Hand-over after the visit to the retail chain

They want a robot vacuum and mop with a self-emptying tower, under their own label. Their buyers work all day, many keep pets, and nobody wants to handle dust after every run. They expect to sell 60,000 sets a year.

Robot
- Passes under furniture 105 mm off the floor and between chair legs 360 mm apart.
- Crosses door strips 4 mm high and never drives down stairs, backwards included.
- Maps the flat and cleans in rows, also in the dark.
- At least 0.25 m/s, and 2,500 Pa at the fan.
- 90 minutes on hard floor in quiet mode; recharged within 8 hours.
- Holds 300 ml of dust and 200 ml of water.

Tower
- No more than 250 mm wide and, when shut, 380 mm high. With the robot docked, the pair is at most 560 mm deep.
- 230 V, 650 W for emptying, European two-pin plug.

The set weighs no more than 5 kg.

It must take two things they already sell:
- Their 2-litre dust bag. Its card is 76 x 60 x 1.8 mm with a 32 mm hole in the middle and a foam ring 2 mm thick.
- Their clip-on mop bracket. It has four hooks, 7.5 x 2.5 mm. Two sit 49 mm behind the robot's middle and 87 mm to either side, two 90 mm behind and 118.5 mm to either side.

Standards: IEC 60335-1 and 60335-2-2 for the appliance, and class 1 to IEC 60825-1 for any laser.

Cost: 80 euros a set, packed, at our gate. They were firm on this.

We build it as we build our other appliances: our own assembly lines and plastics shop, with regular suppliers for sheet metal, castings, machining, extrusions, wire goods, rubber, foam, electronics and motors.

The designer's answer:

I start with the loads. I allow the robot half of the 5 kg and 0.3 kg of water, so about 27 N stands on the floor. The hardest moment for a drive wheel is the 4 mm strip. With a wheel of 33 mm radius the lever is sqrt(33² - 29²) = 15.7 mm. With half the weight on each wheel that asks 13.7 N x 15.7 mm = 0.22 N m. In the tower the load is suction: 16 kPa on the bag chamber's opening of about 0.021 m² presses the lid down with some 340 N.

**Lining up without a ramp**

The tower can suck the bin out through the robot's belly or through its back. A belly port needs a platform under the robot. Even a plain one, 320 x 320 x 2.5 mm in ABS, adds 0.27 kg, a large tool and a bigger carton. At 80 euros a set I put the port in the back, 38 mm above the floor, and leave the platform out. The tower's front is hollowed to follow the robot's tail, which also saves depth. The price is that nothing guides the robot in except infrared beams from the tower. A flared silicone lip at the nozzle and two sprung contacts take up the last errors.

The tower could be folded steel. Its wall is about 0.24 m²: 1.5 kg in 0.8 mm steel, 0.7 kg in 2.8 mm ABS. The mass limit decides for ABS.

**Two tanks in one bay**

A bin under a top hatch and a separate water tank would need two openings and two latches. Behind the wheels there is room for one drawer 180 mm wide, so dust and water share it. The bin lies on a shelf; the water lies under the shelf and along the left side. A finger presses a latch down 3 mm and pulls the tank out by the same piece.

Air enters from the roller past a rubber flap, leaves through a filter basket in the tank's lid, and crosses a duct to the fan. The fan's suction keeps the rear door shut; the tower's suction swings it open. The basket lifts out with its filters, so the bin can be wiped.

Water leaves through a duckbill valve. A fixed spigot, 3 mm thick and 14.4 mm long, parts the valve's lips as the tank slides home and ends 2 mm beyond them.

**Finding the way in the dark**

A camera would keep the top flat but sees nothing at night. The top plate lies at 76.5 mm, and a laser turret brings the height to 94.5 mm, so the turret fits. Its head turns endlessly, so power crosses by two coils 0.6 mm apart and data by light. A round belt drives it at 5.5:1. The 195 mm belt runs on a 205 mm path, and that 5 % stretch replaces a tensioner. The motor gives 0.0006 x 5.5 = 0.0033 N m, and whether that covers the drag of belt and bearing is to be tested.

**Wheels that follow the floor**

A wheel module on vertical slides can jam when it is pushed sideways. I make the gearcase itself the swing arm, on a 4 mm steel pin with a hub 21.5 mm long. It lets the wheel drop 25 mm. The spring pulls with 10 N at a lever of 30 mm, and the axle is 58 mm from the pivot, so the tyre gets 5.2 N. At full drop only about 1.6 N is left.

Three gear stages, 12:44, 12:48 and 12:42, make 51.3:1. A brushed motor of 0.006 N m gives 0.24 N m at the wheel after about a fifth is lost, against the 0.22 N m needed. At its bridge's limit of 1.6 A it briefly gives about 0.8. The axle runs in a sintered bush, with its tail in the cover.

The roller uses the same motor pinion and first gear, then an idler: 8.6:1, about 1,000 rpm and 0.058 N m, or 2.9 N at the bristle tips. Its frame floats on two pivots. The side brushes sit on bought gearmotors of 0.04 N m, which is 0.6 N at 70 mm reach.

**Energy and mains**

90 minutes from three 18650 cells (27 Wh) allows 18 W; from four (36 Wh) it allows 24 W. I expect a draw of about 20 W, so I take four, lying across the robot ahead of the fan's motor.

The tower's blower is a universal mains motor. It runs for seconds at a time, so brush wear matters little and it needs no drive electronics. The tower's base, lower shell, dock panel, bag chamber and box covers are flame-retardant ABS, and the blower's cage is flame-retardant polypropylene. The power board and the 19 V supply each lie in a shut box.

**Making 60,000**

At this number nearly every piece pays for an injection mould. Robot walls are mostly 2 mm with half a degree of draft, and slides are kept for holes and catches that lie across the draw. Acetal gears run against nylon ones. Tyres and roller blades are moulded over their cores, and side brushes over their bristles. Gaskets are cut from foam sheet; contacts and leaf springs are stamped. One contact strip serves all four places on the robot, and one flat cover fits both boxes. Motors, fan, blower, pump, battery, sensors and bearings are bought.

**Leads, assembly and service**

Leads run over the wheel housings under moulded hooks, and under the deck in five more. Those to the upper shell have loops, so they are plugged in before it closes. Silicone hoses join coupling, pump and two floor outlets.

The chassis takes sensors, pump and side motors first, then wheel modules, roller frame, fan, duct, boards and scanner. Eight screws from below hold the shell. The bumper slides on and a strip with six screws keeps it. Battery, roller and brushes go in last, from below, so they come out first. The roller's guard unsnaps and the brushes pull off by hand.

**Where it stands against the brief**

- Height: met, 94.5 mm of 105. Width: met, 321 mm of 360 over the rub band; the bristles reach further but fold.
- Tower: met, 227 mm of 250 wide and 340 mm of 380 high when shut; with the lid open it reaches about 520 mm. Docked depth: met, 504 mm of 560, and 536 mm with the lid open.
- Mass: estimated at 4.6 kg, to be weighed.
- Dust: not shown. The bin has about 370 ml (132 cm² x 35 mm, less the basket), but only about 220 ml of it lies below the filter, so how much fills in use is to be tested; short of 300 ml, the basket must shrink. Water: met, about 270 ml against 200.
- Speed: met, 0.31 m/s at 90 rpm against 0.25. Suction: met by the fan's rating of 3,000 Pa against 2,500.
- 90 minutes: to be tested. It holds only if quiet mode stays under 24 W, so each drive's share is to be worked out. At the full 4.5 A the pack lasts 33 minutes.
- Recharging: 2.5 Ah / 0.49 A = 5.1 hours plus the taper, to be tested.
- Door strips: the roller guard clears the floor by 5.2 mm while the roller stands on it; the small caster's climb is to be tested; if it balks, its wheel must grow.
- Stairs: to be tested. Six sensors look down, but the front pair leads the caster by only 18 mm, or 60 ms at full speed. Just after reversing, before the caster swings round, it is 6.5 mm; if braking takes more, the front pair must move forward.
- Mapping in the dark: to be tested.
- 230 V, 650 W and plug: met by the blower's rating and a CEE 7/17 plug. Bag: met, with 0.3 mm play on each side of the card, the foam ring squeezed to 1.5 mm and room for about 2.4 litres. Mop bracket: its hooks fit the four slots in the belly; their hold is to be tested.
- All three safety standards: to be tested.
- Cost: not costed; every part must be priced against the 80 euros before release. The missing platform, shared gears, brushed motors and belt without tensioner serve it.

Some weak spots stay open. Docking rests on the beams alone; if trials fail, the tower needs guides. A 10 N knock on the bare spigot gives 10 x 14.4 / 2.5 = 58 MPa, close to acetal's yield of about 65, and the sharp root can take it past that: the spigot needs a fillet there and a guard. The filter basket's snap needs a trial. There is no emergency stop: lifting the robot stops it, and the rocker switch on its flank cuts the battery.

design.py (build123d, millimetres) builds the pieces and their assembly, and ends with product, the parts list, where each made piece names the folder of its shop programs. Its other words: bodies: what moves as one, the first standing still; joins: how the copies of a body hold; joints: a tree, each at 0 in the pose drawn; stops: copies that meet at the end of a range; couples: gears, screws, belts and cables; followers: pushed along until they touch; rolls: how it runs on the floor; springs: their two ends; cables: drawn only; order: each copy with the way it comes from, and how far; show: about six seconds of the product at work; along: threaded on before the wire is fixed; bends: pressed aside as the other moves; limbs: a latch, tab or flap that bends as part of its piece; yearly: how many are made in a year; spec: the ratings, loads, sizes and flows of such a product; drives: what moves each axis. Part 1 of 5:

FILE: design.py
"""Robot vacuum and mop, docked at its self-emptying tower. The robot's centre is the origin; x is forward, y left."""
import math
from functools import cache

from build123d import *


# Mouldings and screws
DRAFT = 0.5
LEAN = math.tan(math.radians(DRAFT))
WALL, THIN, PLAY = 2.0, 1.6, 0.2
LEAD_IN, LAND = 0.3, 2.8
WELD = 0.3  # height of an energy director; a seam is drawn as set up for welding, open by this much
BOARD_T = 1.6
SMALL = {"d": 2.2, "length": 6.5, "pilot": 1.75, "clear": 2.5, "boss": 4.6, "head": 4.2, "depth": 6}
LARGE = {"d": 2.9, "length": 9.5, "pilot": 2.3, "clear": 3.2, "boss": 6.0, "head": 5.5, "depth": 8.5}
SIDES = (-1, 1)  # right, left

# Body
BODY_R, RIM_R, PLATE_R, BELLY_R = 160, 153, 147.5, 138
FRONT_R = 148.5  # the chassis behind the bumper
BELLY_Z, FLOOR_Z, SKIRT_Z, SHOULDER_Z, DECK_Z, TOP_Z = 10, 12, 19, 73, 72.5, 76.5
PLUMB_Z = 42  # the drafted wall has BODY_R at this height
SHELL_POSTS = [(x, s * y) for x, y in ((110, 82), (51, 62), (-10, 146), (-104, 101)) for s in SIDES]
SHELL_POST_Z = 58
GRILLE_Z, GRILLE_PITCH, GRILLE_SLOT = 65, 4.25, 1.9
GRILLE_SPANS = [(96, 107), (108, 113.5), (114.5, 117.5), (118.5, 120.5), (121.5, 122.6), (123.6, 124.5)]  # degrees from the nose
GRILLE_STAGGER = [-1.5, 0.5, 0, -0.5, 0.7, -0.5, 0, 0.5, -1.5]
POWER_AT, POWER_COVER, POWER_Y, POWER_HOLE = (-34, 48), (21, 11), -147, (13.2, 8.6)  # switch on the right flank: x and z, its cover, its panel
GUARD_RIB_Y, FORK_AT = 34.5, (-20, 138)
DECK_HOOKS, HOOK_SIZE, HOOK_Z = [(-130, -24), *[(x, 24) for x in (-105, -65, -25, 15)]], (6, 10), 64.8  # carry the leads of the tail over the tank
MOP_SLOTS, MOP_SLOT = [(-49, 87), (-90, 118.5)], (8, 3)  # take the hooks of the clip-on mop, which is not fitted
BUTTON_AT, BUTTON_TURN, BUTTON_OVAL, BUTTON_SPREAD = (72, -74), 42, (34, 20), 8
BUTTON_BOARD_Z, BUTTON_SCREW, BUTTON_TRAVEL, BUTTON_FLANGE_Z = 64.4, 15, 0.25, (71, 72.2)

# Bumper
BUMPER_ARC, BUMPER_LIP_R, BUMPER_TRAVEL = 88, 151, 3
WINDOW_Z, WINDOW_H, WINDOW_ARC, WINDOW_BEVEL = 51.5, 26, 78, 1.4  # the arc runs to the centres of its round ends
BAND_Z, BAND_PROUD, BAND_ARC = (22.5, 30.5), 1.8, 82
PILLAR_ANGLES, PILLAR_R, PILLAR_Z = [s * a for a in (20, 45, 72) for s in SIDES], 155, 23
GUIDE_AT, GUIDE_D = (26, 153), 3  # pegs of the retaining strip
LEAF_AT, LEAF_T, LEAF_W = (142, 37, 29), 0.3, 8  # a return spring's screw
STRIKER_AT, BUMP_SWITCH_Z = (136, 69), 30  # rib that works a switch

# Scanner
SCAN_AT, SCAN_AIM = (63, 0), -13.5
TURRET_R, TURRET_BORE, TURRET_RING_Z, TURRET_CAP_Z, TURRET_TOP_Z = 38, 31.5, 78, 91, 94.5
TURRET_POSTS, TURRET_POST_R = (60, 180, 300), 34.5
HOOD_R, HOOD_Z, LENS_D, LENS_Z, LENS_Y = 30, (70.5, 89.8), 9.5, 83, 11.5
SCAN_BASE_Z, SCAN_BEARING, SCAN_BEARING_Z, TABLE_Z = 63, (25, 32, 4), 65.5, 72
BELT_D, BELT_Z, BELT_PITCH, BELT_SPAN = 1.5, 69.5, (55, 10), 46
BOND = 0.1  # play of a bearing's seat, filled by retaining adhesive
HOOD_SCREWS, RANGER_PEGS, ANGLE_SENSOR_R, ANGLE_SENSOR_TURN = [(-12, -19), (-12, 19)], [(10, -12), (10, 12)], 26, 60

# Drive wheels
WHEEL_R, WHEEL_W, WHEEL_Y, RIM_SEAT_R, RIM_TAPER, TREADS = 33, 16, 106, 29.5, 0.4, 20
ARM_Y, ARM_RISE, ARM_DROP = 116, 18, 25  # inner face; slope of the gear train; swing
PIVOT, PIVOT_D, PIVOT_COLLAR_D, PIVOT_HUB_Z, PIVOT_SEAT_Z = (58, -9), 4, 4.35, -7, -16  # from the axle
WHEEL_STAGES = [(0.5, 12, 44), (0.6, 12, 48), (0.8, 12, 42)]  # module, pinion, wheel
SHIFT, BACKLASH = 0.3, 0.12  # in modules
LOW_GEARS, HIGH_GEARS, CASE_H, COVER_H = (2.4, 7.1), (7.8, 12.3), 12.7, 14.5  # from the gearcase's inner face
GEAR_PIN_D, GEAR_PIN_Z, MOTOR_D, MOTOR_SHAFT_D, MOTOR_PILOT_D, MOTOR_SCREW = 2, (0.6, 14.6), 27.7, 2.3, 10, 8
BUSH, AXLE_HEX, AXLE_END = (8, 12, 8), 6.4, -13
ARM_ANCHOR, HOUSING_ANCHOR, SPRING_Y = (44, 22), (-26, 25.5), 137
HOUSING_Y, HOUSING_R, HOUSING_FRONT = (94.5, 131), 37.5, 69
HOUSING_FEET, FOOT_T = [(-43, 101), (-43, 119), (74, 116)], 2.4

# Caster and side brushes
CASTER_X, CASTER_TRAIL, CASTER_R, CASTER_W, CASTER_WELL_R, STEM_D = 124, 6, 12, 18, 21, 4
CASTER_AXLE_L = 32  # too long to leave a cheek inside the well
ROOF_Z, STEM_TOP_Z = 33, 42  # over caster and battery
BRUSH_AT, BRUSH_ARMS, BRUSH_TURN, BRUSH_SQUARE = (84, 92), 3, 222, 6
SCALLOP_R, SCALLOP_Z = (13, 24, 36), 16  # the hollow over a brush: its flat, its foot beside the battery, and its foot elsewhere
BRUSH_MOTOR_Z, BRUSH_EAR, BRUSH_EAR_TURN = 20, 17, 80

# Roller
ROLLER_AT, ROLLER_R, ROLLER_CORE_R, ROLLER_HALF, ROLLER_TWIST, SLEEVE_T = (-12, 20), 20, 10.5, 74, 50, 1.2
ROW_HALF, KEEL_W, KEEL_R = 67, 2.8, 8.7  # a bristle row and the keel by which it stands in the core
TROUGH_R, TROUGH_Z, TROUGH_END = 21.3, 7, 77
FRAME_HINGE_X, FRAME_ARM_Y, FRAME_DROP, FRAME_LIFT, FRAME_CAP_X, FRAME_CAP_T = 32, 48, 2, 6.5, 39, 3.5
MOUTH_X, MOUTH_HALF, MOUTH_Z = -41, 41.6, (24.5, 41.5)
ROLLER_MOTOR, IDLER_TEETH, DRIVE_TEETH, ROLLER_SQUARE = (18, 34.5), 36, 28, 6  # motor: from the roller's axis
GUARD_CATCH_Y, GUARD_CATCH_H = 62, 10
BELLOWS_T, BELLOWS_LIP, BELLOWS_GROOVE, BELLOWS_BEND = 0.5, 1.7, (-52, -51.05), 0.4

# Air way
FAN_AT, FAN_OUT, FAN_R, FAN_MOTOR_R, FAN_Z, FAN_SEAT_Z = (42, 0), (30, -42), 30, 16, (14, 36.5, 49), 22
FAN_EYE_D, FAN_OUT_D = 26, 23
DUCT_Z, DUCT_TOP_Z, DUCT_HALF = 50.5, 61, 41.6
EXHAUST_WAY, EXHAUST_R, EXHAUST_TOP_Z = [FAN_OUT, (-25, -66.5), (-50, -91.5), (-65, -125)], 13.6, 70.5  # 24 x 17 inside
BELL_HALF, BELL_L = 25, 20  # its mouth, under the muffler, has twice that area
DUCT_SCREWS = [(34, 34), (51, -44), (-82, -101)]

# Tank
TANK_X, TANK_HALF, TRAY_HALF, TANK_CORNER = -54, 90, 84, 16
TANK_SHELF_Z, TANK_RIM_Z, TANK_TOP_Z, LINTEL_Z, RAIL_Z = 24.5, 61.4, 63, 63.5, 17.2
WATER_WALL_Y, FILL_AT, FILL_Z, VALVE_AT, VALVE_SEAT = 57, (-88, 74), (58.6, 60), (52, 15.2), 6.1
WELL_X, WELL_HALF, WELL_Z, FILTER_T, SPONGE_T = (-107.4, -59.4), 42, 43, (0.5, 3, 6), 4  # the layers as fitted; the sponge as cut
HATCH_X, HATCH_HALF, LEDGE_Z, BIN_GASKET_T = -135, 47.5, (58.4, 60), (2, 1.4)  # the opening that the filter basket shuts; its gaskets free and squeezed
KEEPER_X, KEEPER_Z, BASKET_STOPS_X = -97, 52.4, (-125, -68)
OUTLET_HALF, COVER_CATCH_Y, FLAP_H, FLAP_SWING = 38, 30, (13.1, 16.2), 70  # the flap hangs free below its glued edge
PORT_X, PORT_Z, PORT_BAY, DOOR_AT, DOOR_SWING = -147.6, 38, (54.8, 23.4), (-149.6, 45), 60
LATCH_R, LATCH_HALF, LATCH_TRAVEL, LATCH_FLOOR_Z = 157.6, 19, 3, 51.3
FINGER_X, FINGER_HALF, FINGER_Z = -153, 11, (54.6, 71)  # the way to the latch, through tank and shell
PUMP_AT, PUMP_Z, PUMP_D, PUMP_BARBS = (-85, 104), 13.6, 14, (-5.5, 0, 5.5)
NOZZLE_AT, COUPLING_SCREW, SPEAKER_AT = (-46, 74), (-46, 60), (-60, 106)
VALVE_L, SPIGOT_PAST = 8, 2  # from the tank's face to the valve's lips, and on to the spigot's tip
SPIGOT_D, SPIGOT_TIP_D, SPIGOT_NOSE, SPIGOT_NOTCH = 3, 2, 1, 4

# Electrics
BATTERY_X, BATTERY_HALF, BATTERY_SCREW, BATTERY_SEAT_Z = (62, 101), 69, (55, 34), 14.6
COVER_TONGUE_Y, COVER_TONGUE = 55, (3.5, 12)
TERMINAL_AT, TERMINAL_SIZE, TERMINAL_EAR, TERMINAL_Z = (82, -58), (13, 7), 10.5, 39.5  # the pack's connector, in the roof of its bay
MAIN_BOARD_Z, MAIN_SCREWS = 46, [(x, s * 50) for x in (68, 96) for s in SIDES]
FRONT_BOARD_Z, BAFFLE_Y = 51, 3.6
TAIL_EYE, TAIL_EYE_SIZE = (-146.5, 3.4, 68), (5, 7, 3)  # the receivers by which the robot backs in; they look out over the latch
ROTOR_BOARD_AT, ROTOR_BOARD_SIZE, ROTOR_BOARD_Z, ROTOR_PEG = (-13.5, 0), (19, 28), 74.5, (-6, 11)
CLIFF_AT = {"front": (136.5, 26, 0), "side": (24, 139.7, 0), "rear": (-74, 124, 90)}  # x, y, angle: they lead the caster by 18, and a wheel by 24 or more at any slant
CLIFF_SIZE, CLIFF_Z = (14, 7), 17
CLIFF_EAR, CLIFF_EAR_H = -10.5, 6.4
WALL_SENSOR_AT, WALL_SENSOR_Z = (96, -106), 44
CONTACT_T, CONTACT_R, CONTACT_SLOT, PAD_AT, PAD_SIZE, CONTACT_Y, CONTACT_Z = 0.4, 1.2, 1.5, (119, 40), (20, 6), 58, 68

# Tower, about its own centre
TOWER_X = -241
TOWER_BACK, TOWER_FRONT, TOWER_HALF, TOWER_CORNERS = -90, 91, 112, (69, 51)  # at the seam; the walls lean by their draft
BASE_Z, SEAM_Z, TOWER_RIM_Z, TOWER_TOP_Z, TOWER_WALL = (3, 5), 171, 337, 340.4, 2.8
PANEL_X, PANEL_TOP_Z, PANEL_CORNER, DISH_X, DISH_R, PANEL_T = 40, 136.5, 15, 66, 215, 2.2
NICHE_X, NICHE_Y, NICHE_Z, DISH_EDGE_R = 64, (39, 81), (22, 54), 3  # a hollow on each side of the nozzle
SIGNAL_SIZE, SIGNAL_Z, SIGNAL_DEPTH, SIGNAL_WEDGE_Y, LAMP_Z = (128, 36.5), 108, 9, 35, 149
VENT_AT, VENT_PITCH, VENT_D, VENT_GRID = (-2, 85), 4.6, 2.2, (15, 9)
CARRIER_SIZE, CARRIER_Z, CARRIER_X, STRIP_SIZE, BAR_X = (10, 30), 73, (60.7, 89.4), (24, 3.6), 57.7
TONGUE_Z, TONGUE_HALF, TONGUE_X = (77.5, 83.5), 38, 93
BLOWER_X, CAGE_R, CAGE_Z, CAGE_FOOT_R, CAGE_BOSS_R = -32, 50, (14, 166), 59, 38
CHAMBER_X, CHAMBER_Z, CHAMBER_STEP, BAG_INLET_Z, BAG_INLET_D = 22.5, (174, 334), (10, 46), 295, 32
RISER_X, RISER_R, NOZZLE_SIZE, NOZZLE_X = (26.3, 45), 19.6, (53, 26), 78.5
RISER_SCREW, BAR_SCREW, BEACON_SCREW, BEACON_X, PANEL_SCREW = 34, 44, 72, 47.4, (70, 70)
BEAM_AT, MASK_SIZE, MASK_PEG = (2.4, 2.6), (48, 16, 6), 21
RISER_CLIPS_Z, BAG_LEAD_D = (140, 215), 2.4
LID_HINGE, LID_SWING, KNUCKLE_Y, MAGNET_X, MAGNET_SEAT = (-95, 335), 100, (14, 19, 35, 40), 70, 10.1
TOWER_FEET = [(x, s * 80) for x in (-55, 52) for s in SIDES]
POWER_BOARD_AT, POWER_BOARD_SIZE, SUPPLY_AT, SUPPLY_SIZE, CORD_Y = (3, 80), (84, 42), (3, -80), (70, 36), 22
BOX_SIZE, BOX_WALL, BOX_Z, BOX_SCREW = (87, 45), 1.8, 37, (48.8, 14)  # each of the two lies in a shut box, out of the blower's air and of the reach of loose leads
BOX_NOTCH, BOX_NOTCHES = (5.5, 4.5), [(-41.4, 80), (-24, 56.6), (-11, 56.6), (22, 56.6), (31.5, 56.6), (47.4, 75), (47.4, 85), (-24, -56.6), (30, -56.6)]  # the covers trap the leads in them

FRONT, SIDE = Plane.YZ, Plane.XZ  # sketch planes facing +x and -y
CUT = Mode.SUBTRACT


# ---------------------------------------------------------------- outlines and features

def polar(r, angle, at=(0, 0)):
    return at[0] + r * math.cos(math.radians(angle)), at[1] + r * math.sin(math.radians(angle))


def bearing(a, b):
    return math.degrees(math.atan2(b[1] - a[1], b[0] - a[0]))


def swung(point, centre, angle):
    return polar(math.dist(point, centre), bearing(centre, point) + angle, centre)


def both(x, y):
    return [(x, s * y) for s in SIDES]


def shape(*corners):
    """A polygon; a corner (x, y, radius) is rounded."""
    points = [c[:2] for c in corners]
    if sum(a[0] * b[1] - a[1] * b[0] for a, b in zip(points, points[1:] + points[:1])) < 0:
        points.reverse()
    with BuildSketch() as s:
        Polygon(*points, align=None)
        for x, y, r in (c for c in corners if len(c) == 3 and c[2]):
            fillet(s.vertices().sort_by_distance((x, y, 0))[0], r)
    return s.sketch


def rect(x0, x1, y0, y1, r=0):
    return shape((x0, y0, r), (x1, y0, r), (x1, y1, r), (x0, y1, r))


def tile(size, at=(0, 0), r=0, grow=0):
    (w, h), (x, y) = size, at
    return rect(x - w / 2 - grow, x + w / 2 + grow, y - h / 2 - grow, y + h / 2 + grow, r and r + grow)


def disc(r, at=(0, 0)):
    with BuildSketch() as s:
        with Locations(tuple(at)):
            Circle(r)
    return s.sketch


def link(a, ra, b, rb=None):
    """Two circles and the tangents between them."""
    rb = rb or ra
    way, spread = bearing(a, b), math.degrees(math.acos((ra - rb) / math.dist(a, b)))
    with BuildSketch() as s:
        with BuildLine():
            ThreePointArc(polar(ra, way + spread, a), polar(ra, way + 180, a), polar(ra, way - spread, a))
            Line(polar(ra, way - spread, a), polar(rb, way - spread, b))
            ThreePointArc(polar(rb, way - spread, b), polar(rb, way, b), polar(rb, way + spread, b))
            Line(polar(rb, way + spread, b), polar(ra, way + spread, a))
        make_face()
    return s.sketch


def sector(r0, r1, a0, a1):
    with BuildSketch() as s:
        with BuildLine():
            CenterArc((0, 0), r1, a0, a1 - a0)
            CenterArc((0, 0), r0, a0, a1 - a0)
            for a in (a0, a1):
                Line(polar(r0, a), polar(r1, a))
        make_face()
    return s.sketch


def hexagon(flats):
    return shape(*[polar(flats / math.sqrt(3), 60 * k) for k in range(6)])


def prism(outline, z0, z1, draft=DRAFT, on=Plane.XY):
    """The outline, or a list of them, drawn from z0 to z1; it narrows on the way by the draft."""
    base, solids = on.offset(z0), []
    for face in (f for o in (outline if isinstance(outline, list) else [outline]) for f in o.faces()):
        solid = Solid.extrude(base * face, on.z_dir * (z1 - z0))
        if draft:
            walls = [f for f in solid.faces() if abs(f.normal_at().dot(on.z_dir)) < 0.01]
            solid = solid.draft(walls, Plane(base.origin, z_dir=on.z_dir * (z1 - z0)), draft)
        solids.append(solid)
    return solids[0] if len(solids) == 1 else solids


def pad(outline, z0, z1, draft=DRAFT, on=Plane.XY):
    add(prism(outline, z0, z1, draft, on))


def pocket(outline, z0, z1, draft=DRAFT, on=Plane.XY):
    add(prism(outline, z0, z1, draft, on), mode=CUT)


def spun(profile, at=(0, 0), on=Plane.XY, start=0, arc=360):
    """A profile of (radius, height) corners revolved about the plane's normal."""
    return on * (Pos(*at) * Rot(0, 0, start) * Solid.revolve(SIDE * shape(*profile).face(), arc, Axis.Z))


def turn(profile, places=((0, 0),), on=Plane.XY, start=0, arc=360, mode=Mode.ADD):
    add([spun(profile, at, on, start, arc) for at in places], mode=mode)


def pin(places, d, z0, z1, draft=DRAFT, on=Plane.XY, mode=Mode.ADD):
    turn([(0, z0), (d / 2, z0), (d / 2 - abs(z1 - z0) * math.tan(math.radians(draft)), z1), (0, z1)], places, on, mode=mode)


def holes(places, d, z0, z1, draft=0, on=Plane.XY):
    pin(places, d, z0, z1, draft, on, CUT)


def seats(places, d, z0, z1, on=Plane.XY, draft=0, land=LAND):
    """Holes with a lead-in at their mouth, z0; a draft leaves them a straight land at the far end."""
    way, r = math.copysign(1, z1 - z0), d / 2
    mouth = r + (abs(z1 - z0) - land) * math.tan(math.radians(draft))
    knee = [(r, z1 - way * land)] if draft else []
    turn([(0, z0), (mouth + LEAD_IN, z0), (mouth, z0 + way * LEAD_IN), *knee, (r, z1), (0, z1)], places, on, mode=CUT)


def bosses(places, root, top, screw, on=Plane.XY):
    """Bosses with the pilot holes of thread-forming screws."""
    pin(places, screw["boss"], top, root, -1, on)
    seats(places, screw["pilot"], top, top + math.copysign(screw["depth"], root - top), on, 0.75)


def seam(plan, inset):
    """The foot of an energy director that runs along plan(inset)."""
    return plan(inset - WELD - 0.05) - plan(inset + WELD + 0.05)


def director(foot, z0, z1, on=Plane.XY):
    """A 90 degree ridge for an ultrasonic weld."""
    pad(foot, z0, z1, 45, on)


def teeth(module, count, shift):
    """An involute spur gear's outline, 20 degrees, with a tooth on +x."""
    pressure, pitch = math.radians(20), module * count / 2
    base, tip, root = pitch * math.cos(pressure), pitch + module * (1 + shift), pitch - module * (1.25 - shift)
    involute = lambda a: math.tan(a) - a
    half = lambda r: math.degrees((math.pi / 2 + 2 * shift * math.tan(pressure) - BACKLASH) / count + involute(pressure) - involute(math.acos(min(base / r, 1))))
    flank = (root, (max(base, root) + tip) / 2, tip)
    edges = []
    for k in range(count):
        a, b = 360 * k / count, 360 * (k + 1) / count
        edges += [Edge.make_three_point_arc(*[polar(r, a - half(r)) for r in flank]), Edge.make_line(polar(tip, a - half(tip)), polar(tip, a + half(tip))),
                  Edge.make_three_point_arc(*[polar(r, a + half(r)) for r in flank[::-1]]), Edge.make_line(polar(root, a + half(root)), polar(root, b - half(root)))]
    return Face(Wire(edges))


def meshed(driver, driver_turn, driver_teeth, follower, follower_teeth):
    """The angle at which the follower's teeth stand in the driver's gaps."""
    way = bearing(driver, follower)
    return way + 180 + 180 / follower_teeth - (driver_turn - way) * driver_teeth / follower_teeth


def bent_strip(strip):
    """A strip along y, bent about x: its base flat lies on z = 0, and (angle, run) pairs follow toward +y and toward -y."""
    t, r, (back, ahead) = strip["t"], strip["radius"], strip["base"]
    with BuildSketch() as s:
        add(rect(back, ahead, 0, t))
        for way, end, folds in ((1, ahead, strip["ahead"]), (-1, back, strip["back"])):
            at, heading = (end, t / 2), 90 - 90 * way
            for angle, run in folds:
                bend = way * angle
                square = math.copysign(90, bend)
                centre = polar(r + t / 2, heading + square, at)
                add(Pos(*centre) * sector(r, r + t, *sorted((heading - square, heading - square + bend))))
                at, heading = swung(at, centre, bend), heading + bend
                add(Pos(*at) * Rot(0, 0, heading) * rect(0, run, -t / 2, t / 2))
                at = polar(run, heading, at)
    return prism(s.sketch, -strip["width"] / 2, strip["width"] / 2, 0, FRONT)


def wall_r(z, inset=0):
    """Radius of the robot's drafted side wall at a height."""
    return BODY_R - inset - (z - PLUMB_Z) * LEAN


def drum(inset, z0=0, z1=TOP_Z):
    return spun([(0, z0), (wall_r(z0, inset), z0), (wall_r(z1, inset), z1), (0, z1)], start=180)


# ---------------------------------------------------------------- chassis, shell and bumper

BELLY_SLOPE = 0.4
BRUSH_EARS = [(x, s * y) for s in SIDES for x, y in (polar(BRUSH_EAR, BRUSH_EAR_TURN + a, BRUSH_AT) for a in (0, 180))]
SWITCH_HOLES, SWITCH_PINS, SWITCH_T, SWITCH_HINGE, SWITCH_TIP = 6.5, 5.08, 5.8, (-5.4, 5.3), (5, 7.8)  # subminiature lever switch
BUMP_SWITCH_AT = (STRIKER_AT[0] - SWITCH_TIP[1] - 1.1, STRIKER_AT[1] - SWITCH_TIP[0])
BUTTON_SCREWS = [polar(BUTTON_SCREW, BUTTON_TURN + a, BUTTON_AT) for a in (-90, 90)]
TURRET_SCREWS = [polar(TURRET_POST_R, a) for a in TURRET_POSTS]
PILLARS = [polar(PILLAR_R, a) for a in PILLAR_ANGLES]
CONTACT_TURN = math.degrees(math.asin(CONTACT_Y / BODY_R))
CRADLE_Y = (FRAME_ARM_Y + 2.3, FRAME_ARM_Y + 8.3)
CAP_SCREWS = both(FRAME_CAP_X, sum(CRADLE_Y) / 2)
CLIFFS = {(name, s): Pos(x, s * y) * Rot(0, 0, s * angle) for name, (x, y, angle) in CLIFF_AT.items() for s in SIDES}
CLIFF_SCREWS = [tuple((place * Pos(CLIFF_EAR, 0)).position)[:2] for place in CLIFFS.values()]
TERMINAL_SCREWS = [(TERMINAL_AT[0] + s * TERMINAL_EAR, TERMINAL_AT[1]) for s in SIDES]


def leg_slots(length, width, at=(0, 0)):
    """For the two legs of a contact that lies along y."""
    return [tile((width, CONTACT_SLOT), (at[0], at[1] + s * (length / 2 + 0.15 - CONTACT_SLOT / 2))) for s in SIDES]


def belly_z(r):
    return BELLY_Z + (r - BELLY_R) * BELLY_SLOPE


def tank_plan(half, inset=0, back=-200):
    """The tank's plan with its cut front corners, open toward the back."""
    x, cut = TANK_X - inset, TANK_HALF - TANK_CORNER - inset * math.tan(math.radians(22.5))
    run = half - inset - cut
    return shape((back, inset - half), (x - run, inset - half), (x, -cut), (x, cut), (x - run, half - inset), (back, half - inset))


def foot_z(y):
    """Underside of a wheel housing's drafted feet."""
    return SKIRT_Z + (y - HOUSING_Y[0]) * LEAN


def cliff_plans(r=0, grow=0):
    return [place * tile(CLIFF_SIZE, (0, 0), r, grow) for place in CLIFFS.values()]


def scallops(skin=0):
    """The hollows of the belly in which the side brushes turn, or the wall over them."""
    (flat, near, far), top, low = SCALLOP_R, SCALLOP_Z + skin, BELLY_Z + skin / 2
    cone = lambda foot, at: spun([(0, low), (foot, low), (flat + skin / 4, top), (0, top)], at)
    clear = lambda s: prism(disc(FRONT_R - skin / 2) & rect(0, 200, s * (BATTERY_HALF + WALL - skin / 2), s * 200), 0, TOP_Z, 0)
    return [cone(far + 2 * skin, at) & clear(s) for s, at in zip(SIDES, both(*BRUSH_AT))] + [cone(near + skin, at) for at in both(*BRUSH_AT)]


def tongue_windows():
    """In the battery bay's front wall: the cover's tongues lie on the floor there."""
    return prism([tile((2 * COVER_TONGUE[0] + 1, COVER_TONGUE[1] + 0.5), at) for at in both(BATTERY_X[1] + 3, COVER_TONGUE_Y)], FLOOR_Z, ROOF_Z + WALL, -DRAFT)


def mop_slots():
    return prism([tile(MOP_SLOT, at, 0.5, 0.4) for x, y in MOP_SLOTS for at in both(x, y)], BELLY_Z, SKIRT_Z - 1, 4)


def make_chassis():
    inside, bay_top = BELLY_Z + 1, 46
    (bx0, bx1), (hy0, hy1) = BATTERY_X, HOUSING_Y
    roller_hatch = rect(-40.5, 17.5, -92, hy0, 2)
    wheel_hatches = [rect(-35.3, 40, s * (hy0 + 1.8), s * (hy1 + 2), 1.5) for s in SIDES]
    with BuildPart() as chassis:
        # front wall, with the seats of the bumper's springs and switches and of the front board
        pad([sector(FRONT_R - WALL, FRONT_R, 32, 46), sector(FRONT_R - WALL, FRONT_R, -46, -32)], SKIRT_Z, 38)
        lx, ly, lz = LEAF_AT
        pad([tile((3.4, 13), at, 1) for at in both(lx - 4.7, ly)], inside, FRONT_BOARD_Z + 5)
        bosses([(s * ly, z) for s in SIDES for z in (lz, FRONT_BOARD_Z)], lx - 4.5, lx, dict(SMALL, boss=6, depth=7), FRONT)
        pad([tile((4, 9), at) for at in both(lx - 1.8, ly)], SKIRT_Z, inside, -DRAFT)
        pegs = [(BUMP_SWITCH_AT[0], s * (BUMP_SWITCH_AT[1] + k * SWITCH_HOLES / 2)) for s in SIDES for k in SIDES]
        pin(pegs, 3.6, BUMP_SWITCH_Z, inside, -DRAFT)
        pin(pegs, 1.9, BUMP_SWITCH_Z, BUMP_SWITCH_Z + 3, 0)

        # battery bay and caster well
        pad([rect(bx0 - WALL, bx1 + WALL, -BATTERY_HALF - WALL, BATTERY_HALF + WALL, 3), disc(CASTER_WELL_R + WALL, (CASTER_X, 0))], inside, ROOF_Z + WALL)
        ears = [link((BATTERY_SCREW[0], y), 6.3, (bx0, y)) for _, y in both(*BATTERY_SCREW)]
        pad(ears, inside, 16.2)
        pin(both(*BATTERY_SCREW), LARGE["boss"], 24.5, 16, -DRAFT)
        pin([(CASTER_X, 0)], 8, STEM_TOP_Z, ROOF_Z, -DRAFT)
        bosses(MAIN_SCREWS, ROOF_Z + 1, MAIN_BOARD_Z, LARGE)
        bosses(TERMINAL_SCREWS, ROOF_Z + 1, TERMINAL_Z, dict(SMALL, depth=5.4))

        # side brush recesses and gearmotor seats
        add(scallops(WALL))
        bosses(BRUSH_EARS, 13, BRUSH_MOTOR_Z, SMALL)

        # rims round the roller and the wheels, seats of the wheel housings, cradles of the roller frame
        pad([rect(-37.1, 56, s * hy0, s * (hy1 + 3.8), 3) - rect(-35.3, 60, s * (hy0 + 1.8), s * (hy1 + 2), 1.5) for s in SIDES], SKIRT_Z - 0.2, inside, -DRAFT)
        pad([rect(17.5, 19.3, s * 58, s * (hy0 + 1)) for s in SIDES] + [rect(17.5, 19.3, -38, 38)], 16, inside, -DRAFT)
        for x, y in HOUSING_FEET:
            bosses(both(x, y), inside, foot_z(y), dict(LARGE, depth=7.7))
        pad([rect(FRAME_HINGE_X - 4, FRAME_CAP_X, s * CRADLE_Y[0], s * CRADLE_Y[1]) - rect(FRAME_HINGE_X - 2.2, FRAME_CAP_X - 1, s * (CRADLE_Y[0] + 2), s * (CRADLE_Y[1] - 2)) for s in SIDES], ROLLER_AT[1] + 2.2, inside, -DRAFT)
        bosses(CAP_SCREWS, inside, ROLLER_AT[1] + 2.2, LARGE)
        for s in SIDES:
            pocket(shape((FRAME_HINGE_X - 2.1, ROLLER_AT[1] - 2.1, 2), (FRAME_HINGE_X + 2.1, ROLLER_AT[1] - 2.1, 2), (FRAME_HINGE_X + 2.2, 25), (FRAME_HINGE_X - 2.2, 25)), s * (CRADLE_Y[0] - 1), s * (CRADLE_Y[1] + 1), 0, SIDE)
        pad([tile((2, 7), at) for at in both(FRAME_HINGE_X - 12, FRAME_ARM_Y)], 16 - 13 * math.tan(math.radians(FRAME_DROP)), inside, -DRAFT)  # the frame's lower stops

        # tank bay with its rails
        pad((tank_plan(TANK_HALF, -3.2) - tank_plan(TANK_HALF, -0.8, -210)) & disc(155), inside, bay_top)
        pocket(tile((10, 2 * MOUTH_HALF + 0.9), (TANK_X, 0)), bay_top, MOUTH_Z[0] - 0.4)  # the bellows' notch, and room behind it for the lip
        pocket(rect(TANK_X - 2, BELLOWS_GROOVE[0], -MOUTH_HALF - 4, MOUTH_HALF + 4), bay_top, MOUTH_Z[0] - 3.8)
        pocket(tile((10, SPIGOT_NOTCH), (TANK_X, VALVE_AT[0])), bay_top, FLOOR_Z)  # aims the spigot, and keeps the coupling from turning on its screw
        pad([rect(-126, -72, s * (TRAY_HALF + 0.8), s * (TANK_HALF + 1.5)) - rect(-124, -74, s * (TRAY_HALF + 2.6), s * (TANK_HALF + 2)) for s in SIDES], RAIL_Z, inside, -DRAFT)

        # seats of fan, duct, pump, speaker, switch and sensors
        pad([disc(FAN_MOTOR_R + 3.8, FAN_AT) - disc(FAN_MOTOR_R + 2, FAN_AT), disc(PUMP_D / 2 + 1.9, PUMP_AT)], FLOOR_Z, FAN_SEAT_Z, 1.5)
        pad(disc(11.7, SPEAKER_AT) - disc(10.1, SPEAKER_AT), FLOOR_Z, 15, 0)
        pad(tile((22, 2.4), (POWER_AT[0], POWER_Y + 1.2)), POWER_AT[1] + 7.5, inside, -DRAFT)
        pocket(tile(POWER_HOLE, POWER_AT), -POWER_Y - 4, 1 - POWER_Y, 0, SIDE)
        pad(cliff_plans(0.5, THIN), CLIFF_Z + 6, inside, -DRAFT)
        pad([tile((THIN, 8), at) - tile((3, 3), at) for at in both(*FORK_AT)], SKIRT_Z + 3, inside, -DRAFT)  # forks for the side sensors' leads
        bosses(CLIFF_SCREWS, inside, CLIFF_Z + CLIFF_EAR_H, SMALL)
        bosses([COUPLING_SCREW], inside, 17.5, SMALL)
        pin(both(*NOZZLE_AT), 3.4, FLOOR_Z, FLOOR_Z + 5)
        pin(SHELL_POSTS, 9, SHELL_POST_Z, inside, -DRAFT)
        pin(DUCT_SCREWS, 7, DUCT_Z, inside, -DRAFT)
        pin([WALL_SENSOR_AT], 7, WALL_SENSOR_Z, inside, -DRAFT)

        # the dish under them all
        turn([(BELLY_R, inside), (170, belly_z(170) + 1), (170, 0), (BELLY_R, 0)], mode=CUT)
        turn([(0, BELLY_Z), (BELLY_R, BELLY_Z), (159, belly_z(159)), (159, SKIRT_Z), (155, SKIRT_Z), (BELLY_R - 0.4, FLOOR_Z), (0, FLOOR_Z)], start=90, arc=180)
        turn([(0, BELLY_Z), (BELLY_R, BELLY_Z), (FRONT_R - 0.1, belly_z(FRONT_R - 0.1)), (FRONT_R, SKIRT_Z), (FRONT_R - WALL, SKIRT_Z),
              (FRONT_R - WALL - 0.1, belly_z(FRONT_R - WALL) + 2.1), (BELLY_R - 0.4, FLOOR_Z), (0, FLOOR_Z)], start=-90, arc=180)

        # ears that carry the bumper
        pad([sector(FRONT_R - WALL, 154.5, -5, 5), sector(FRONT_R - WALL, 157, 76.5, 85), sector(FRONT_R - WALL, 157, -85, -76.5)], SKIRT_Z, SKIRT_Z + WALL, 0)
        pocket([link((gx - BUMPER_TRAVEL + 0.2, y), GUIDE_D / 2 + 0.2, (gx - 0.2, y)) for gx, y in both(*GUIDE_AT)], SKIRT_Z, SKIRT_Z + WALL, 0)

        # what is open from below
        pocket(rect(bx0, bx1, -BATTERY_HALF, BATTERY_HALF, 1), BELLY_Z, ROOF_Z)
        pocket([link((BATTERY_SCREW[0], y), 4.7, (bx0 + 2, y)) for _, y in both(*BATTERY_SCREW)], BELLY_Z, BATTERY_SEAT_Z)
        seats(both(*BATTERY_SCREW), LARGE["pilot"], BATTERY_SEAT_Z, BATTERY_SEAT_Z + LARGE["depth"])
        holes([(CASTER_X, 0)], 2 * CASTER_WELL_R, BELLY_Z, ROOF_Z, DRAFT)
        seats([(CASTER_X, 0)], STEM_D + 0.15, STEM_TOP_Z, ROOF_Z, draft=0.75)
        pocket(tile(TERMINAL_SIZE, TERMINAL_AT, 0.5, PLAY), ROOF_Z, ROOF_Z + WALL, 0)
        for hollow in scallops():
            add(hollow, mode=CUT)
        pin(both(*HOUSING_FEET[-1]), LARGE["boss"], 14, BELLY_Z + 0.3, 3)
        holes(both(*HOUSING_FEET[-1]), LARGE["pilot"], 15, 11.5)
        holes(both(*BRUSH_AT), 9, SCALLOP_Z, SCALLOP_Z + WALL)
        add(tongue_windows(), mode=CUT)
        holes(SHELL_POSTS, 7, BELLY_Z, SHELL_POST_Z - WALL, DRAFT)
        holes(SHELL_POSTS, LARGE["clear"], SHELL_POST_Z - WALL, SHELL_POST_Z)
        for places, top, screw in ((DUCT_SCREWS, DUCT_Z, LARGE), ([WALL_SENSOR_AT], WALL_SENSOR_Z, SMALL)):
            holes(places, 4.4, BELLY_Z, top - screw["depth"] - THIN, DRAFT)
            seats(places, screw["pilot"], top, top - screw["depth"])
        pocket([roller_hatch, *wheel_hatches], BELLY_Z, FLOOR_Z + 0.01, 0)
        pocket(tank_plan(TRAY_HALF, -0.8), BELLY_Z, SKIRT_Z + 1, -DRAFT)
        pocket(rect(-200, -100, -TANK_HALF - 0.8, TANK_HALF + 0.8), RAIL_Z, SKIRT_Z + 1, 0)
        pocket(cliff_plans(), CLIFF_Z, CLIFF_Z + 6, -DRAFT)
        pocket(cliff_plans(0, -0.8), CLIFF_Z, BELLY_Z, -DRAFT)
        pocket([slot for at in both(*PAD_AT) for slot in leg_slots(PAD_SIZE[0], PAD_SIZE[1] + 0.4, at)], BELLY_Z, 14, 0)
        pocket([tile((3, 6), at, 0.5) for at in both(lx - 2.8, ly)], BELLY_Z, SKIRT_Z - WALL)
        holes(both(*NOZZLE_AT), 1.4, BELLY_Z, FLOOR_Z + 5)
        add(mop_slots(), mode=CUT)
        seats([PUMP_AT], PUMP_D + 0.1, FAN_SEAT_Z, PUMP_Z, draft=1.5)
        holes([SPEAKER_AT] + [polar(5, 60 * k, SPEAKER_AT) for k in range(6)], 2.2, BELLY_Z, FLOOR_Z)
    return chassis.part


def grille(side):
    """The slots in a rear flank, as seen from the side."""
    slots, x = [], lambda a: polar(BODY_R, a)[0]
    for row, stagger in enumerate(GRILLE_STAGGER):
        z = GRILLE_Z - row * GRILLE_PITCH
        for k, (a0, a1) in enumerate(GRILLE_SPANS):
            a0, a1 = a0 + stagger * bool(k), a1 + stagger
            if side < 0 and abs(z - POWER_AT[1]) < POWER_COVER[1] / 2 and k < 2:
                a0, a1 = (max(a0, 107.8), a1) if k else (a0, a0 + 1)
            slots.append(rect(x(a1), x(a0), z - GRILLE_SLOT / 2, z + GRILLE_SLOT / 2, 0.6))
    return slots


def button_oval(grow=0):
    (length, width), way = BUTTON_OVAL, BUTTON_TURN
    return link(polar((length - width) / 2, way + 180, BUTTON_AT), width / 2 + grow, polar((length - width) / 2, way, BUTTON_AT))


def rear_contact_slots():
    slots = [Rot(0, 0, 180 - s * CONTACT_TURN) * slot for s in SIDES for slot in leg_slots(PAD_SIZE[0], 10, (BODY_R - 2, 0))]
    return prism(slots, CONTACT_Z + PAD_SIZE[1] / 2 + PLAY, LINTEL_Z, -DRAFT)


def finger_notch():
    return prism(rect(-170, FINGER_X - 1, -FINGER_HALF, FINGER_HALF), FINGER_Z[1], LINTEL_Z, -DRAFT)


def hook_windows():
    """Through the deck, over each hook's foot; the top plate hides them."""
    return prism([tile((HOOK_SIZE[0] + 0.6, HOOK_SIZE[1] + THIN), (x, y - THIN / 2)) for x, y in DECK_HOOKS], HOOK_Z, DECK_Z + WALL, -DRAFT)


def make_upper_shell():
    top, ledge = DECK_Z + WALL, DECK_Z - 1.8
    with BuildPart() as shell:
        turn([(0, DECK_Z), (0, top), (PLATE_R + 0.3, top), (PLATE_R + 0.3, TOP_Z), (RIM_R, TOP_Z), (wall_r(SHOULDER_Z), SHOULDER_Z), (wall_r(SKIRT_Z + 1), SKIRT_Z + 1), (wall_r(SKIRT_Z + 1), SKIRT_Z),
              (wall_r(SKIRT_Z, WALL), SKIRT_Z), (wall_r(71.8, WALL), 71.8), (RIM_R - 0.5, top), (PLATE_R + 2.5, top), (PLATE_R + 2.2, DECK_Z)], start=90, arc=180)
        turn([(0, DECK_Z), (0, top), (PLATE_R, top), (PLATE_R, DECK_Z), (154, DECK_Z), (154, ledge), (PLATE_R, ledge), (PLATE_R - 0.1, 66), (PLATE_R - THIN, 66), (PLATE_R - 1.8, DECK_Z)], start=-90, arc=180)
        pocket([sector(PLATE_R, 156, *sorted((math.copysign(abs(a) - 3.2, a), math.copysign(abs(a) + 2.6, a)))) for a in PILLAR_ANGLES + [bearing((0, 0), at) for at in both(*STRIKER_AT)]], ledge, DECK_Z, 0)
        # the flanks roll in where they meet the bumper
        pad([shape((-13, s * 157.6), (-13, s * 159), (1, s * 159.2), (1, s * 154.4), (-1.5, s * 154.4), (-5, s * 156.6)) for s in SIDES], 73, SKIRT_Z)
        pocket([rect(0, 2, s * 154.1, s * 161) for s in SIDES], SKIRT_Z, TOP_Z, 0)
        for s in SIDES:
            pocket(shape((-13, s * 161), (-12.5, s * 159.9), (-3.5, s * 159.2, 8), (0.5, s * 155.8), (0.5, s * 161)), SKIRT_Z, TOP_Z, -DRAFT)
        pocket(rect(-200, -100, -TANK_HALF - 0.8, TANK_HALF + 0.8), SKIRT_Z, LINTEL_Z)
        pad([rect(-145, -58, s * 49, s * 50.6) for s in SIDES], top, LINTEL_Z)  # keep the tank down
        (long, wide), (eye_x, eye_y, eye_z) = HOOK_SIZE, TAIL_EYE
        pad([tile((long, WALL), (x, y + (wide + THIN) / 2 - 0.1)) for x, y in DECK_HOOKS], DECK_Z, HOOK_Z)
        add([*rear_contact_slots(), finger_notch(), *hook_windows()], mode=CUT)
        pad([tile((long - 0.4, wide + 2), (x, y - 0.2)) for x, y in DECK_HOOKS], HOOK_Z, HOOK_Z + 1.4, 0)
        pad([tile((long - 0.4, 1.2), (x, y - wide / 2 - 0.6)) for x, y in DECK_HOOKS], HOOK_Z + 1.4, HOOK_Z + 4.2, 0)
        pad(rect(eye_x, eye_x + 1.4, -2 * eye_y, 2 * eye_y), DECK_Z, eye_z - 1)  # carries the tail's receivers, with a blade between them
        pad(rect(FINGER_X + 0.6, eye_x + 1, -0.7, 0.7), top, LINTEL_Z + 1)
        pad([rect(LEAF_AT[0] + BOARD_T + 0.6, 153.5, s * BAFFLE_Y, s * (BAFFLE_Y + THIN)) for s in SIDES], DECK_Z, FRONT_BOARD_Z - 5)  # narrow the view of the nose's middle receiver
        pad(rect(40, 122, GUARD_RIB_Y, GUARD_RIB_Y + 1.4), DECK_Z, SCAN_BASE_Z + 2.4)  # keeps the leads off the scanner's belt
        pocket(tile(POWER_COVER, POWER_AT, 4), 150, 170, 0, SIDE)
        bosses(SHELL_POSTS, DECK_Z, SHELL_POST_Z, LARGE)
        bosses(BUTTON_SCREWS, DECK_Z, BUTTON_BOARD_Z + BOARD_T, SMALL)
        pad([rect(122, 146, -0.7, 0.7), rect(-50, 26, -0.7, 0.7), rect(-50.7, -49.3, -66, 88)], DECK_Z, DECK_Z - 3, 0)  # stiffen the deck
        holes([SCAN_AT], 2 * TURRET_BORE, DECK_Z, top)
        holes([(SCAN_AT[0] + x, y) for x, y in TURRET_SCREWS], SMALL["clear"], DECK_Z, top)
        pocket(button_oval(0.2), DECK_Z, top, 0)
        add([slot for s in SIDES for slot in prism(grille(s), -s * 125, -s * 165, 0, SIDE)], mode=CUT)
    return shell.part


def make_top_plate():
    with BuildPart() as plate:
        pin([(0, 0)], 2 * PLATE_R, DECK_Z + WALL, TOP_Z, 3)
        holes([SCAN_AT], 2 * TURRET_R - 0.6, DECK_Z, TOP_Z)
        pocket(button_oval(0.2), DECK_Z, TOP_Z, 0)
    return plate.part


def make_button():
    """Half of the oval. It rests on its switch, with play between flange and deck so that it never holds the switch down."""
    (length, width), gap, plunger = BUTTON_OVAL, 0.15 - BUTTON_SPREAD, BUTTON_BOARD_Z + BOARD_T + 4.3
    half = lambda grow, edge: link((-20, 0), width / 2 + grow, ((length - width) / 2 - BUTTON_SPREAD, 0)) & rect(edge, 30, -30, 30)
    with BuildPart() as button:
        pad(half(1, gap), *BUTTON_FLANGE_Z, 0)
        pad(half(0, gap), BUTTON_FLANGE_Z[1], TOP_Z)
        pocket(half(-1.3, gap + 1.3), BUTTON_FLANGE_Z[0], TOP_Z - 1.4)
        pin([(0, 0)], 2.6, plunger, TOP_Z - 1, -DRAFT)
    return button.part


def make_switch_cover():
    """A soft plug that a finger nail pulls out; its lip lies behind the wall."""
    with BuildPart() as cover:
        add(prism(tile(POWER_COVER, POWER_AT, 4, 0.2), 145, 170, 0, SIDE) & drum(-0.3))
        add(prism(tile(POWER_COVER, POWER_AT, 4, 0.7), 145, 170, 0, SIDE) & drum(WALL))
        add(drum(WALL + 0.8), mode=CUT)
    return cover.part


def window_plug(grow=0):
    """The window's outline through the bumper's wall; it flares outward."""
    r0, r1, flare = 150, 170, math.tan(math.radians(10))
    half = lambda r: WINDOW_H / 2 + grow + (r - BODY_R) * flare
    band = spun([(r0, WINDOW_Z - half(r0)), (r1, WINDOW_Z - half(r1)), (r1, WINDOW_Z + half(r1)), (r0, WINDOW_Z + half(r0))], start=-WINDOW_ARC, arc=2 * WINDOW_ARC)
    ends = [Pos(0, 0, WINDOW_Z) * Rot(0, 0, s * WINDOW_ARC) * spun([(0, r0), (half(r0), r0), (half(r1), r1), (0, r1)], on=FRONT, start=-90 * s, arc=180) for s in SIDES]
    return band.fuse(*ends)


def window_bevels():
    """A crescent at each round end of the window."""
    r, outer = WINDOW_H / 2 - 0.4, wall_r(WINDOW_Z)
    cone = spun([(0, outer - 1.2), (r - 1.2, outer - 1.2), (r + 1, outer + 1), (0, outer + 1)], on=FRONT)
    return [Pos(0, 0, WINDOW_Z) * Rot(0, 0, s * (WINDOW_ARC + math.degrees(WINDOW_BEVEL / outer))) * cone for s in SIDES]


def make_bumper():
    lip, (band0, band1) = DECK_Z + PLAY, BAND_Z
    with BuildPart() as bumper:
        turn([(BUMPER_LIP_R, lip), (BUMPER_LIP_R + 0.1, TOP_Z), (RIM_R, TOP_Z), (wall_r(SHOULDER_Z), SHOULDER_Z), (wall_r(band0), band0), (wall_r(band0) - 0.7, SKIRT_Z),
              (wall_r(SKIRT_Z, WALL), SKIRT_Z), (wall_r(67, WALL), 67), (wall_r(lip, WALL) - 0.2, lip)], start=-BUMPER_ARC, arc=2 * BUMPER_ARC)
        pocket([rect(-5, polar(BODY_R, BUMPER_ARC)[0] + 0.05, s * 140, s * 170) for s in SIDES], band0, TOP_Z, -DRAFT)
        r = wall_r(band0)
        band = prism(sector(r - 1, r + BAND_PROUD, -BAND_ARC, BAND_ARC), band0, band1)
        add(band.chamfer(0.8, None, [e for e in band.edges().group_by(Axis.Z)[-1] if e.length > 100 and e.radius > r]))
        add([window_plug(), *window_bevels()], mode=CUT)
        # pillars back the window and take the strip's screws; two ribs strike the switches
        ribs = [link(polar(PILLAR_R, a), 2.5, polar(BODY_R, a)) for a in PILLAR_ANGLES]
        add([rib & drum(WALL - 0.1) for rib in prism(ribs, lip, PILLAR_Z)])
        add([rib & drum(WALL - 0.1) for rib in prism([rect(STRIKER_AT[0] - 0.35, 150, s * (STRIKER_AT[1] - 1.3), s * (STRIKER_AT[1] + 1.3)) for s in SIDES], lip, BUMP_SWITCH_Z)])
        seats(PILLARS, SMALL["pilot"], PILLAR_Z, PILLAR_Z + SMALL["depth"], draft=1)
    return bumper.part

def make_bumper_window():
    with BuildPart() as window:
        z0, z1, bow = WINDOW_Z - WINDOW_H, WINDOW_Z + WINDOW_H, 2 * WINDOW_H * LEAN
        outer, inner = wall_r(WINDOW_Z), wall_r(WINDOW_Z, WALL) + 0.15
        turn([(inner + bow, z0), (outer - bow, z0), (outer, WINDOW_Z), (outer - bow, z1), (inner + bow, z1), (inner, WINDOW_Z)], start=-BUMPER_ARC, arc=2 * BUMPER_ARC)
        add(window_plug(-0.05), mode=Mode.INTERSECT)
        pocket(rect(0, window.part.bounding_box().min.X + 0.3, -170, 170), z0, z1, 0)  # room for the gate's stub
    return window.part


def make_bumper_strip():
    z0, z1 = SKIRT_Z - 1.8, SKIRT_Z - PLAY
    with BuildPart() as strip:
        turn([(FRONT_R + BUMPER_TRAVEL + 0.2, z0), (157.5, z0), (158.8, z1 - 0.6), (158.8, z1), (FRONT_R + BUMPER_TRAVEL + 0.2, z1)], start=-84, arc=168)
        pin(PILLARS, 6.2, PILLAR_Z, z1, -DRAFT)
        pin(both(*GUIDE_AT), GUIDE_D, z1, SKIRT_Z + WALL + 0.5, 0)
        holes(PILLARS, SMALL["head"] + 0.3, z0, PILLAR_Z - THIN, DRAFT)
        holes(PILLARS, SMALL["clear"], z0, PILLAR_Z)
    return strip.part


LEAF = {"t": LEAF_T, "width": LEAF_W, "radius": 1.5, "base": (-4.5, 5), "ahead": [(35, 26.2), (-42, 2.5)], "back": []}


def staple(size, wall):
    """A contact whose legs pass through a wall and are bent over behind it."""
    flat, leg = size[0] / 2 - CONTACT_R - CONTACT_T, [(90, wall + 0.3 - CONTACT_R), (115, 3.3)]
    return {"t": CONTACT_T, "width": size[1], "radius": CONTACT_R, "base": (-flat, flat), "ahead": leg, "back": leg}


PAD, STRIP = staple(PAD_SIZE, WALL), staple(STRIP_SIZE, 3)


def make_leaf_spring():
    with BuildPart() as leaf:
        add(bent_strip(LEAF))
        holes([(0, 0)], SMALL["clear"], 0, LEAF_T)
    return leaf.part


def make_charging_contact():
    with BuildPart() as contact:
        add(bent_strip(PAD))
    return contact.part


def make_battery_cover():
    """Two tongues carry its front edge and two screws its back, so that it holds the pack against the contacts."""
    (x0, x1), seat, top, half = BATTERY_X, BATTERY_SEAT_Z, BELLY_Z + THIN, BATTERY_HALF - 0.25
    reach, wide = COVER_TONGUE
    with BuildPart() as cover:
        pad(rect(x0 + 0.25, x1 - 0.25, -half, half, 1), BELLY_Z, top)
        pad([link((BATTERY_SCREW[0], y), 4.45, (x0 + 1, y)) for _, y in both(*BATTERY_SCREW)], BELLY_Z, top, 0)
        pad([link((BATTERY_SCREW[0], y), 4.45, (x0 - 2.6, y)) for _, y in both(*BATTERY_SCREW)], top, seat, 3)
        pad([rect(x0 + 0.3, x0 + 1.9, 1 - half, half - 1), rect(x1 - 1.9, x1 - 0.3, 1 - half, half - 1)], top, FLOOR_Z + WALL)
        pad([rect(x0 + 1, x1 - 1, y - 0.6, y + 0.6) for y in (-COVER_TONGUE_Y, -BATTERY_SCREW[1], 0, BATTERY_SCREW[1], COVER_TONGUE_Y)], top, BELLY_Z + 2.6, 0)
        for _, y in both(x1, COVER_TONGUE_Y):
            pad(shape((x1 - 1, FLOOR_Z), (x1 + reach - 1, FLOOR_Z), (x1 + reach, FLOOR_Z + 0.6), (x1 + reach, FLOOR_Z + WALL), (x1 - 1, FLOOR_Z + WALL)), y - wide / 2, y + wide / 2, 0, SIDE)
        holes(both(*BATTERY_SCREW), LARGE["head"] + 0.7, BELLY_Z, seat - WALL, 3)
        holes(both(*BATTERY_SCREW), LARGE["clear"], BELLY_Z, seat)
    return cover.part


# ---------------------------------------------------------------- wheel modules, about the axle; z points outward

def centres(stage):
    module, pinion, wheel = stage
    return module * (pinion + wheel) / 2


def on_train(along, across=0):
    return swung((along, across), (0, 0), ARM_RISE)


SECOND_AT = on_train(centres(WHEEL_STAGES[2]))
FIRST_AT = on_train(centres(WHEEL_STAGES[2]) + centres(WHEEL_STAGES[1]))
MOTOR_AT = on_train(sum(map(centres, WHEEL_STAGES)))
MOTOR_DROPPED = swung(MOTOR_AT, PIVOT, ARM_DROP)
CASE_R, CASE_NOSE_R = 20.2, 13.5
CASE_SCREWS = [on_train(-21.4), on_train(30, 17.7), on_train(50, -15.2)]
LEAD_HOOKS = [((0, 0), HOUSING_R, 120), ((HOUSING_FRONT - 14, HOUSING_R - 14), 14, 40)]  # on the housing's shoulders: they keep the leads on its roof, away from the spring
HEEL_R, HEEL_REACH = 2, 16
HEEL_AT = polar(HEEL_REACH, 180 + math.degrees(math.asin((WHEEL_R + PIVOT[1] - FLOOR_Z - HEEL_R) / HEEL_REACH)) - ARM_DROP, PIVOT)
DROP_SWITCH_TURN = bearing(PIVOT, MOTOR_DROPPED) - 180
DROP_SWITCH = Pos(*MOTOR_DROPPED) * Rot(0, 0, DROP_SWITCH_TURN) * Pos(0.8 - SWITCH_TIP[0], -MOTOR_D / 2 - 6.3)


def gear_pocket_holes(motor, motor_turn, pins):
    """The motor's pilot and screws, and the thrust pads and seats of the gear pins, in a gearcase's floor. The cover's blind seats carry and trap the pins' other ends."""
    holes([motor], MOTOR_PILOT_D + 0.1, 0, WALL)
    holes([polar(MOTOR_SCREW, motor_turn + a, motor) for a in (-90, 90)], 2.8, 0, WALL)
    pin(pins, 4.4, WALL, LOW_GEARS[0] - 0.1, 0)
    seats(pins, GEAR_PIN_D - 0.03, LOW_GEARS[0] - 0.1, GEAR_PIN_Z[0])


@cache
def gearcase():
    with BuildPart() as case:
        pad(link((0, 0), CASE_R, MOTOR_AT, CASE_NOSE_R), 0, CASE_H, 1)
        pin(CASE_SCREWS, SMALL["boss"] + 0.4, 0, CASE_H, 1)
        pad([link(on_train(50, -12), 5, PIVOT, 4), link(PIVOT, 4, HEEL_AT, HEEL_R)], 0, 3, 0)
        pin([PIVOT], 8, 0, COVER_H, 1)
        pin([PIVOT], 8, 0, PIVOT_HUB_Z, 1)
        pocket(link((0, 0), CASE_R - THIN, MOTOR_AT, CASE_NOSE_R - THIN), CASE_H, WALL, 1)
        pin([(0, 0)], BUSH[1] + 3.8, 0, WALL - BUSH[2], 2)
        seats([(0, 0)], BUSH[1] - 0.08, WALL, WALL - BUSH[2], draft=0.8, land=2)  # gear and wheel trap the bush
        seats([PIVOT], PIVOT_D + 0.15, COVER_H, PIVOT_HUB_Z, draft=0.6)  # the pin's collar fills its wide end, so that the arm cocks by 0.5 degrees at most
        gear_pocket_holes(MOTOR_AT, ARM_RISE, [FIRST_AT, SECOND_AT])
        seats(CASE_SCREWS, SMALL["pilot"], CASE_H, CASE_H - SMALL["depth"], draft=1)
    return case.part


@cache
def gear_cover():
    with BuildPart() as cover:
        pad([link((0, 0), CASE_R - 0.2, MOTOR_AT, CASE_NOSE_R - 0.2)] + [disc(SMALL["boss"] / 2, at) for at in CASE_SCREWS], CASE_H, COVER_H, 0)
        pin([ARM_ANCHOR], 6.4, COVER_H, COVER_H + 4)
        seats([ARM_ANCHOR], 2.92, COVER_H + 4, CASE_H)
        pin([FIRST_AT, SECOND_AT], 4.6, COVER_H, COVER_H + 1.3, 0)
        seats([FIRST_AT, SECOND_AT], GEAR_PIN_D + 0.05, CASE_H, GEAR_PIN_Z[1] + PLAY)
        seats([(0, 0)], 7.2, CASE_H, COVER_H)
        holes(CASE_SCREWS, SMALL["clear"], CASE_H, COVER_H)
    return cover.part


@cache
def wheel_housing():
    """Its z = 0 is the gearcase's inner face, like the arm's."""
    z0, z1 = (y - ARM_Y for y in HOUSING_Y)
    low, stop_at = SKIRT_Z - WHEEL_R, CASE_SCREWS[1]
    arch = lambda inset, v: shape((inset - HOUSING_R, v), (HOUSING_FRONT - inset, v), (HOUSING_FRONT - inset, HOUSING_R - inset, 14 - inset), (inset - HOUSING_R, HOUSING_R - inset, HOUSING_R - inset - 0.5))
    stop = stop_at[1] + SMALL["boss"] / 2 + 0.15 + z0 * LEAN
    with BuildPart() as housing:
        pad(arch(0, low) - arch(2.4, low - 1), z0, z1, 0.8)
        pad(arch(0, low), z0, z0 + THIN, 0.8)
        for centre, r, angle in LEAD_HOOKS:
            hook = Pos(*centre) * Rot(0, 0, angle)
            pad(hook * rect(r - 1, r + 4, -3, 3), z0, z0 + 2.4, 0)
            pad(hook * rect(r + 2.2, r + 4, -3, 3), z0, z0 + 20)
        pad(rect(-47, 1 - HOUSING_R, low, low + FOOT_T), z0, 7)
        add(prism(rect(HOUSING_FRONT - 1, 78, low, low + FOOT_T), z0, 7) & prism(tile((200, 200)), -5, 7, 0))
        pad(rect(stop_at[0] - 1.2, stop_at[0] + 1.2, stop, HOUSING_R - 1), z0, z1 - 2)  # the arm's upper stop
        pin([PIVOT], 9, z0, PIVOT_HUB_Z - PLAY, 1)
        pin([HOUSING_ANCHOR], 6.6, z0, COVER_H + 4, 0.8)
        seats([PIVOT], PIVOT_D - 0.05, PIVOT_HUB_Z - PLAY, PIVOT_SEAT_Z)
        holes([PIVOT], 5, z0, PIVOT_SEAT_Z, 1)
        seats([HOUSING_ANCHOR], 2.92, COVER_H + 4, COVER_H - 2, draft=1)
        holes([HOUSING_ANCHOR], 3.8, z0, COVER_H - 2, DRAFT)
        pocket(link(MOTOR_AT, MOTOR_D / 2 + 1.4, MOTOR_DROPPED), z0, z0 + THIN, 0)
        pin([tuple((DROP_SWITCH * Pos(k * SWITCH_HOLES / 2, 0)).position)[:2] for k in SIDES], 1.9, z0, z0 - 3, 0)
        holes([(x, ARM_Y - y) for x, y in HOUSING_FEET], LARGE["clear"], low - 1, low + FOOT_T + 1, on=Plane(origin=(0, 0, 0), x_dir=(1, 0, 0), z_dir=(0, 1, 0)))
    return housing.part


def make_right_gearcase():
    return gearcase()


def make_left_gearcase():
    return mirror(gearcase(), Plane.XY)


def make_right_gear_cover():
    return gear_cover()


def make_left_gear_cover():
    return mirror(gear_cover(), Plane.XY)


def make_right_wheel_housing():
    return wheel_housing()


def make_left_wheel_housing():
    return mirror(wheel_housing(), Plane.XY)


def make_motor_pinion():
    module, count, _ = WHEEL_STAGES[0]
    with BuildPart() as pinion:
        pad(teeth(module, count, SHIFT), *LOW_GEARS, 0)
        seats([(0, 0)], MOTOR_SHAFT_D - 0.08, *LOW_GEARS)  # on the shaft's knurl
    return pinion.part


def dished(root_r, hub_r, face, web):
    """Cores a wheel out between hub and rim, down to its web."""
    turn([(hub_r, face), (root_r - 1.4, face), (root_r - 1.5, web), (hub_r + 0.1, web)], mode=CUT)


def root_r(module, count):
    return module * (count / 2 - 1.25 - SHIFT)


def make_first_gear():
    (m0, _, wheel), (m1, pinion, _) = WHEEL_STAGES[:2]
    with BuildPart() as gear:
        pad(teeth(m0, wheel, -SHIFT), *LOW_GEARS, 0)
        pad(teeth(m1, pinion, SHIFT), LOW_GEARS[1], HIGH_GEARS[1], 0)
        dished(root_r(m0, wheel), 2.6, LOW_GEARS[0], LOW_GEARS[1] - 1.8)
        seats([(0, 0)], GEAR_PIN_D + 0.15, LOW_GEARS[0], HIGH_GEARS[1])
    return gear.part


def make_second_gear():
    (m1, _, wheel), (m2, pinion, _) = WHEEL_STAGES[1:]
    with BuildPart() as gear:
        pad(teeth(m1, wheel, -SHIFT), *HIGH_GEARS, 0)
        pad(teeth(m2, pinion, SHIFT), LOW_GEARS[0], HIGH_GEARS[0], 0)
        dished(root_r(m1, wheel), 2.8, HIGH_GEARS[1], HIGH_GEARS[0] + 1.8)
        seats([(0, 0)], GEAR_PIN_D + 0.15, LOW_GEARS[0], HIGH_GEARS[1])
    return gear.part
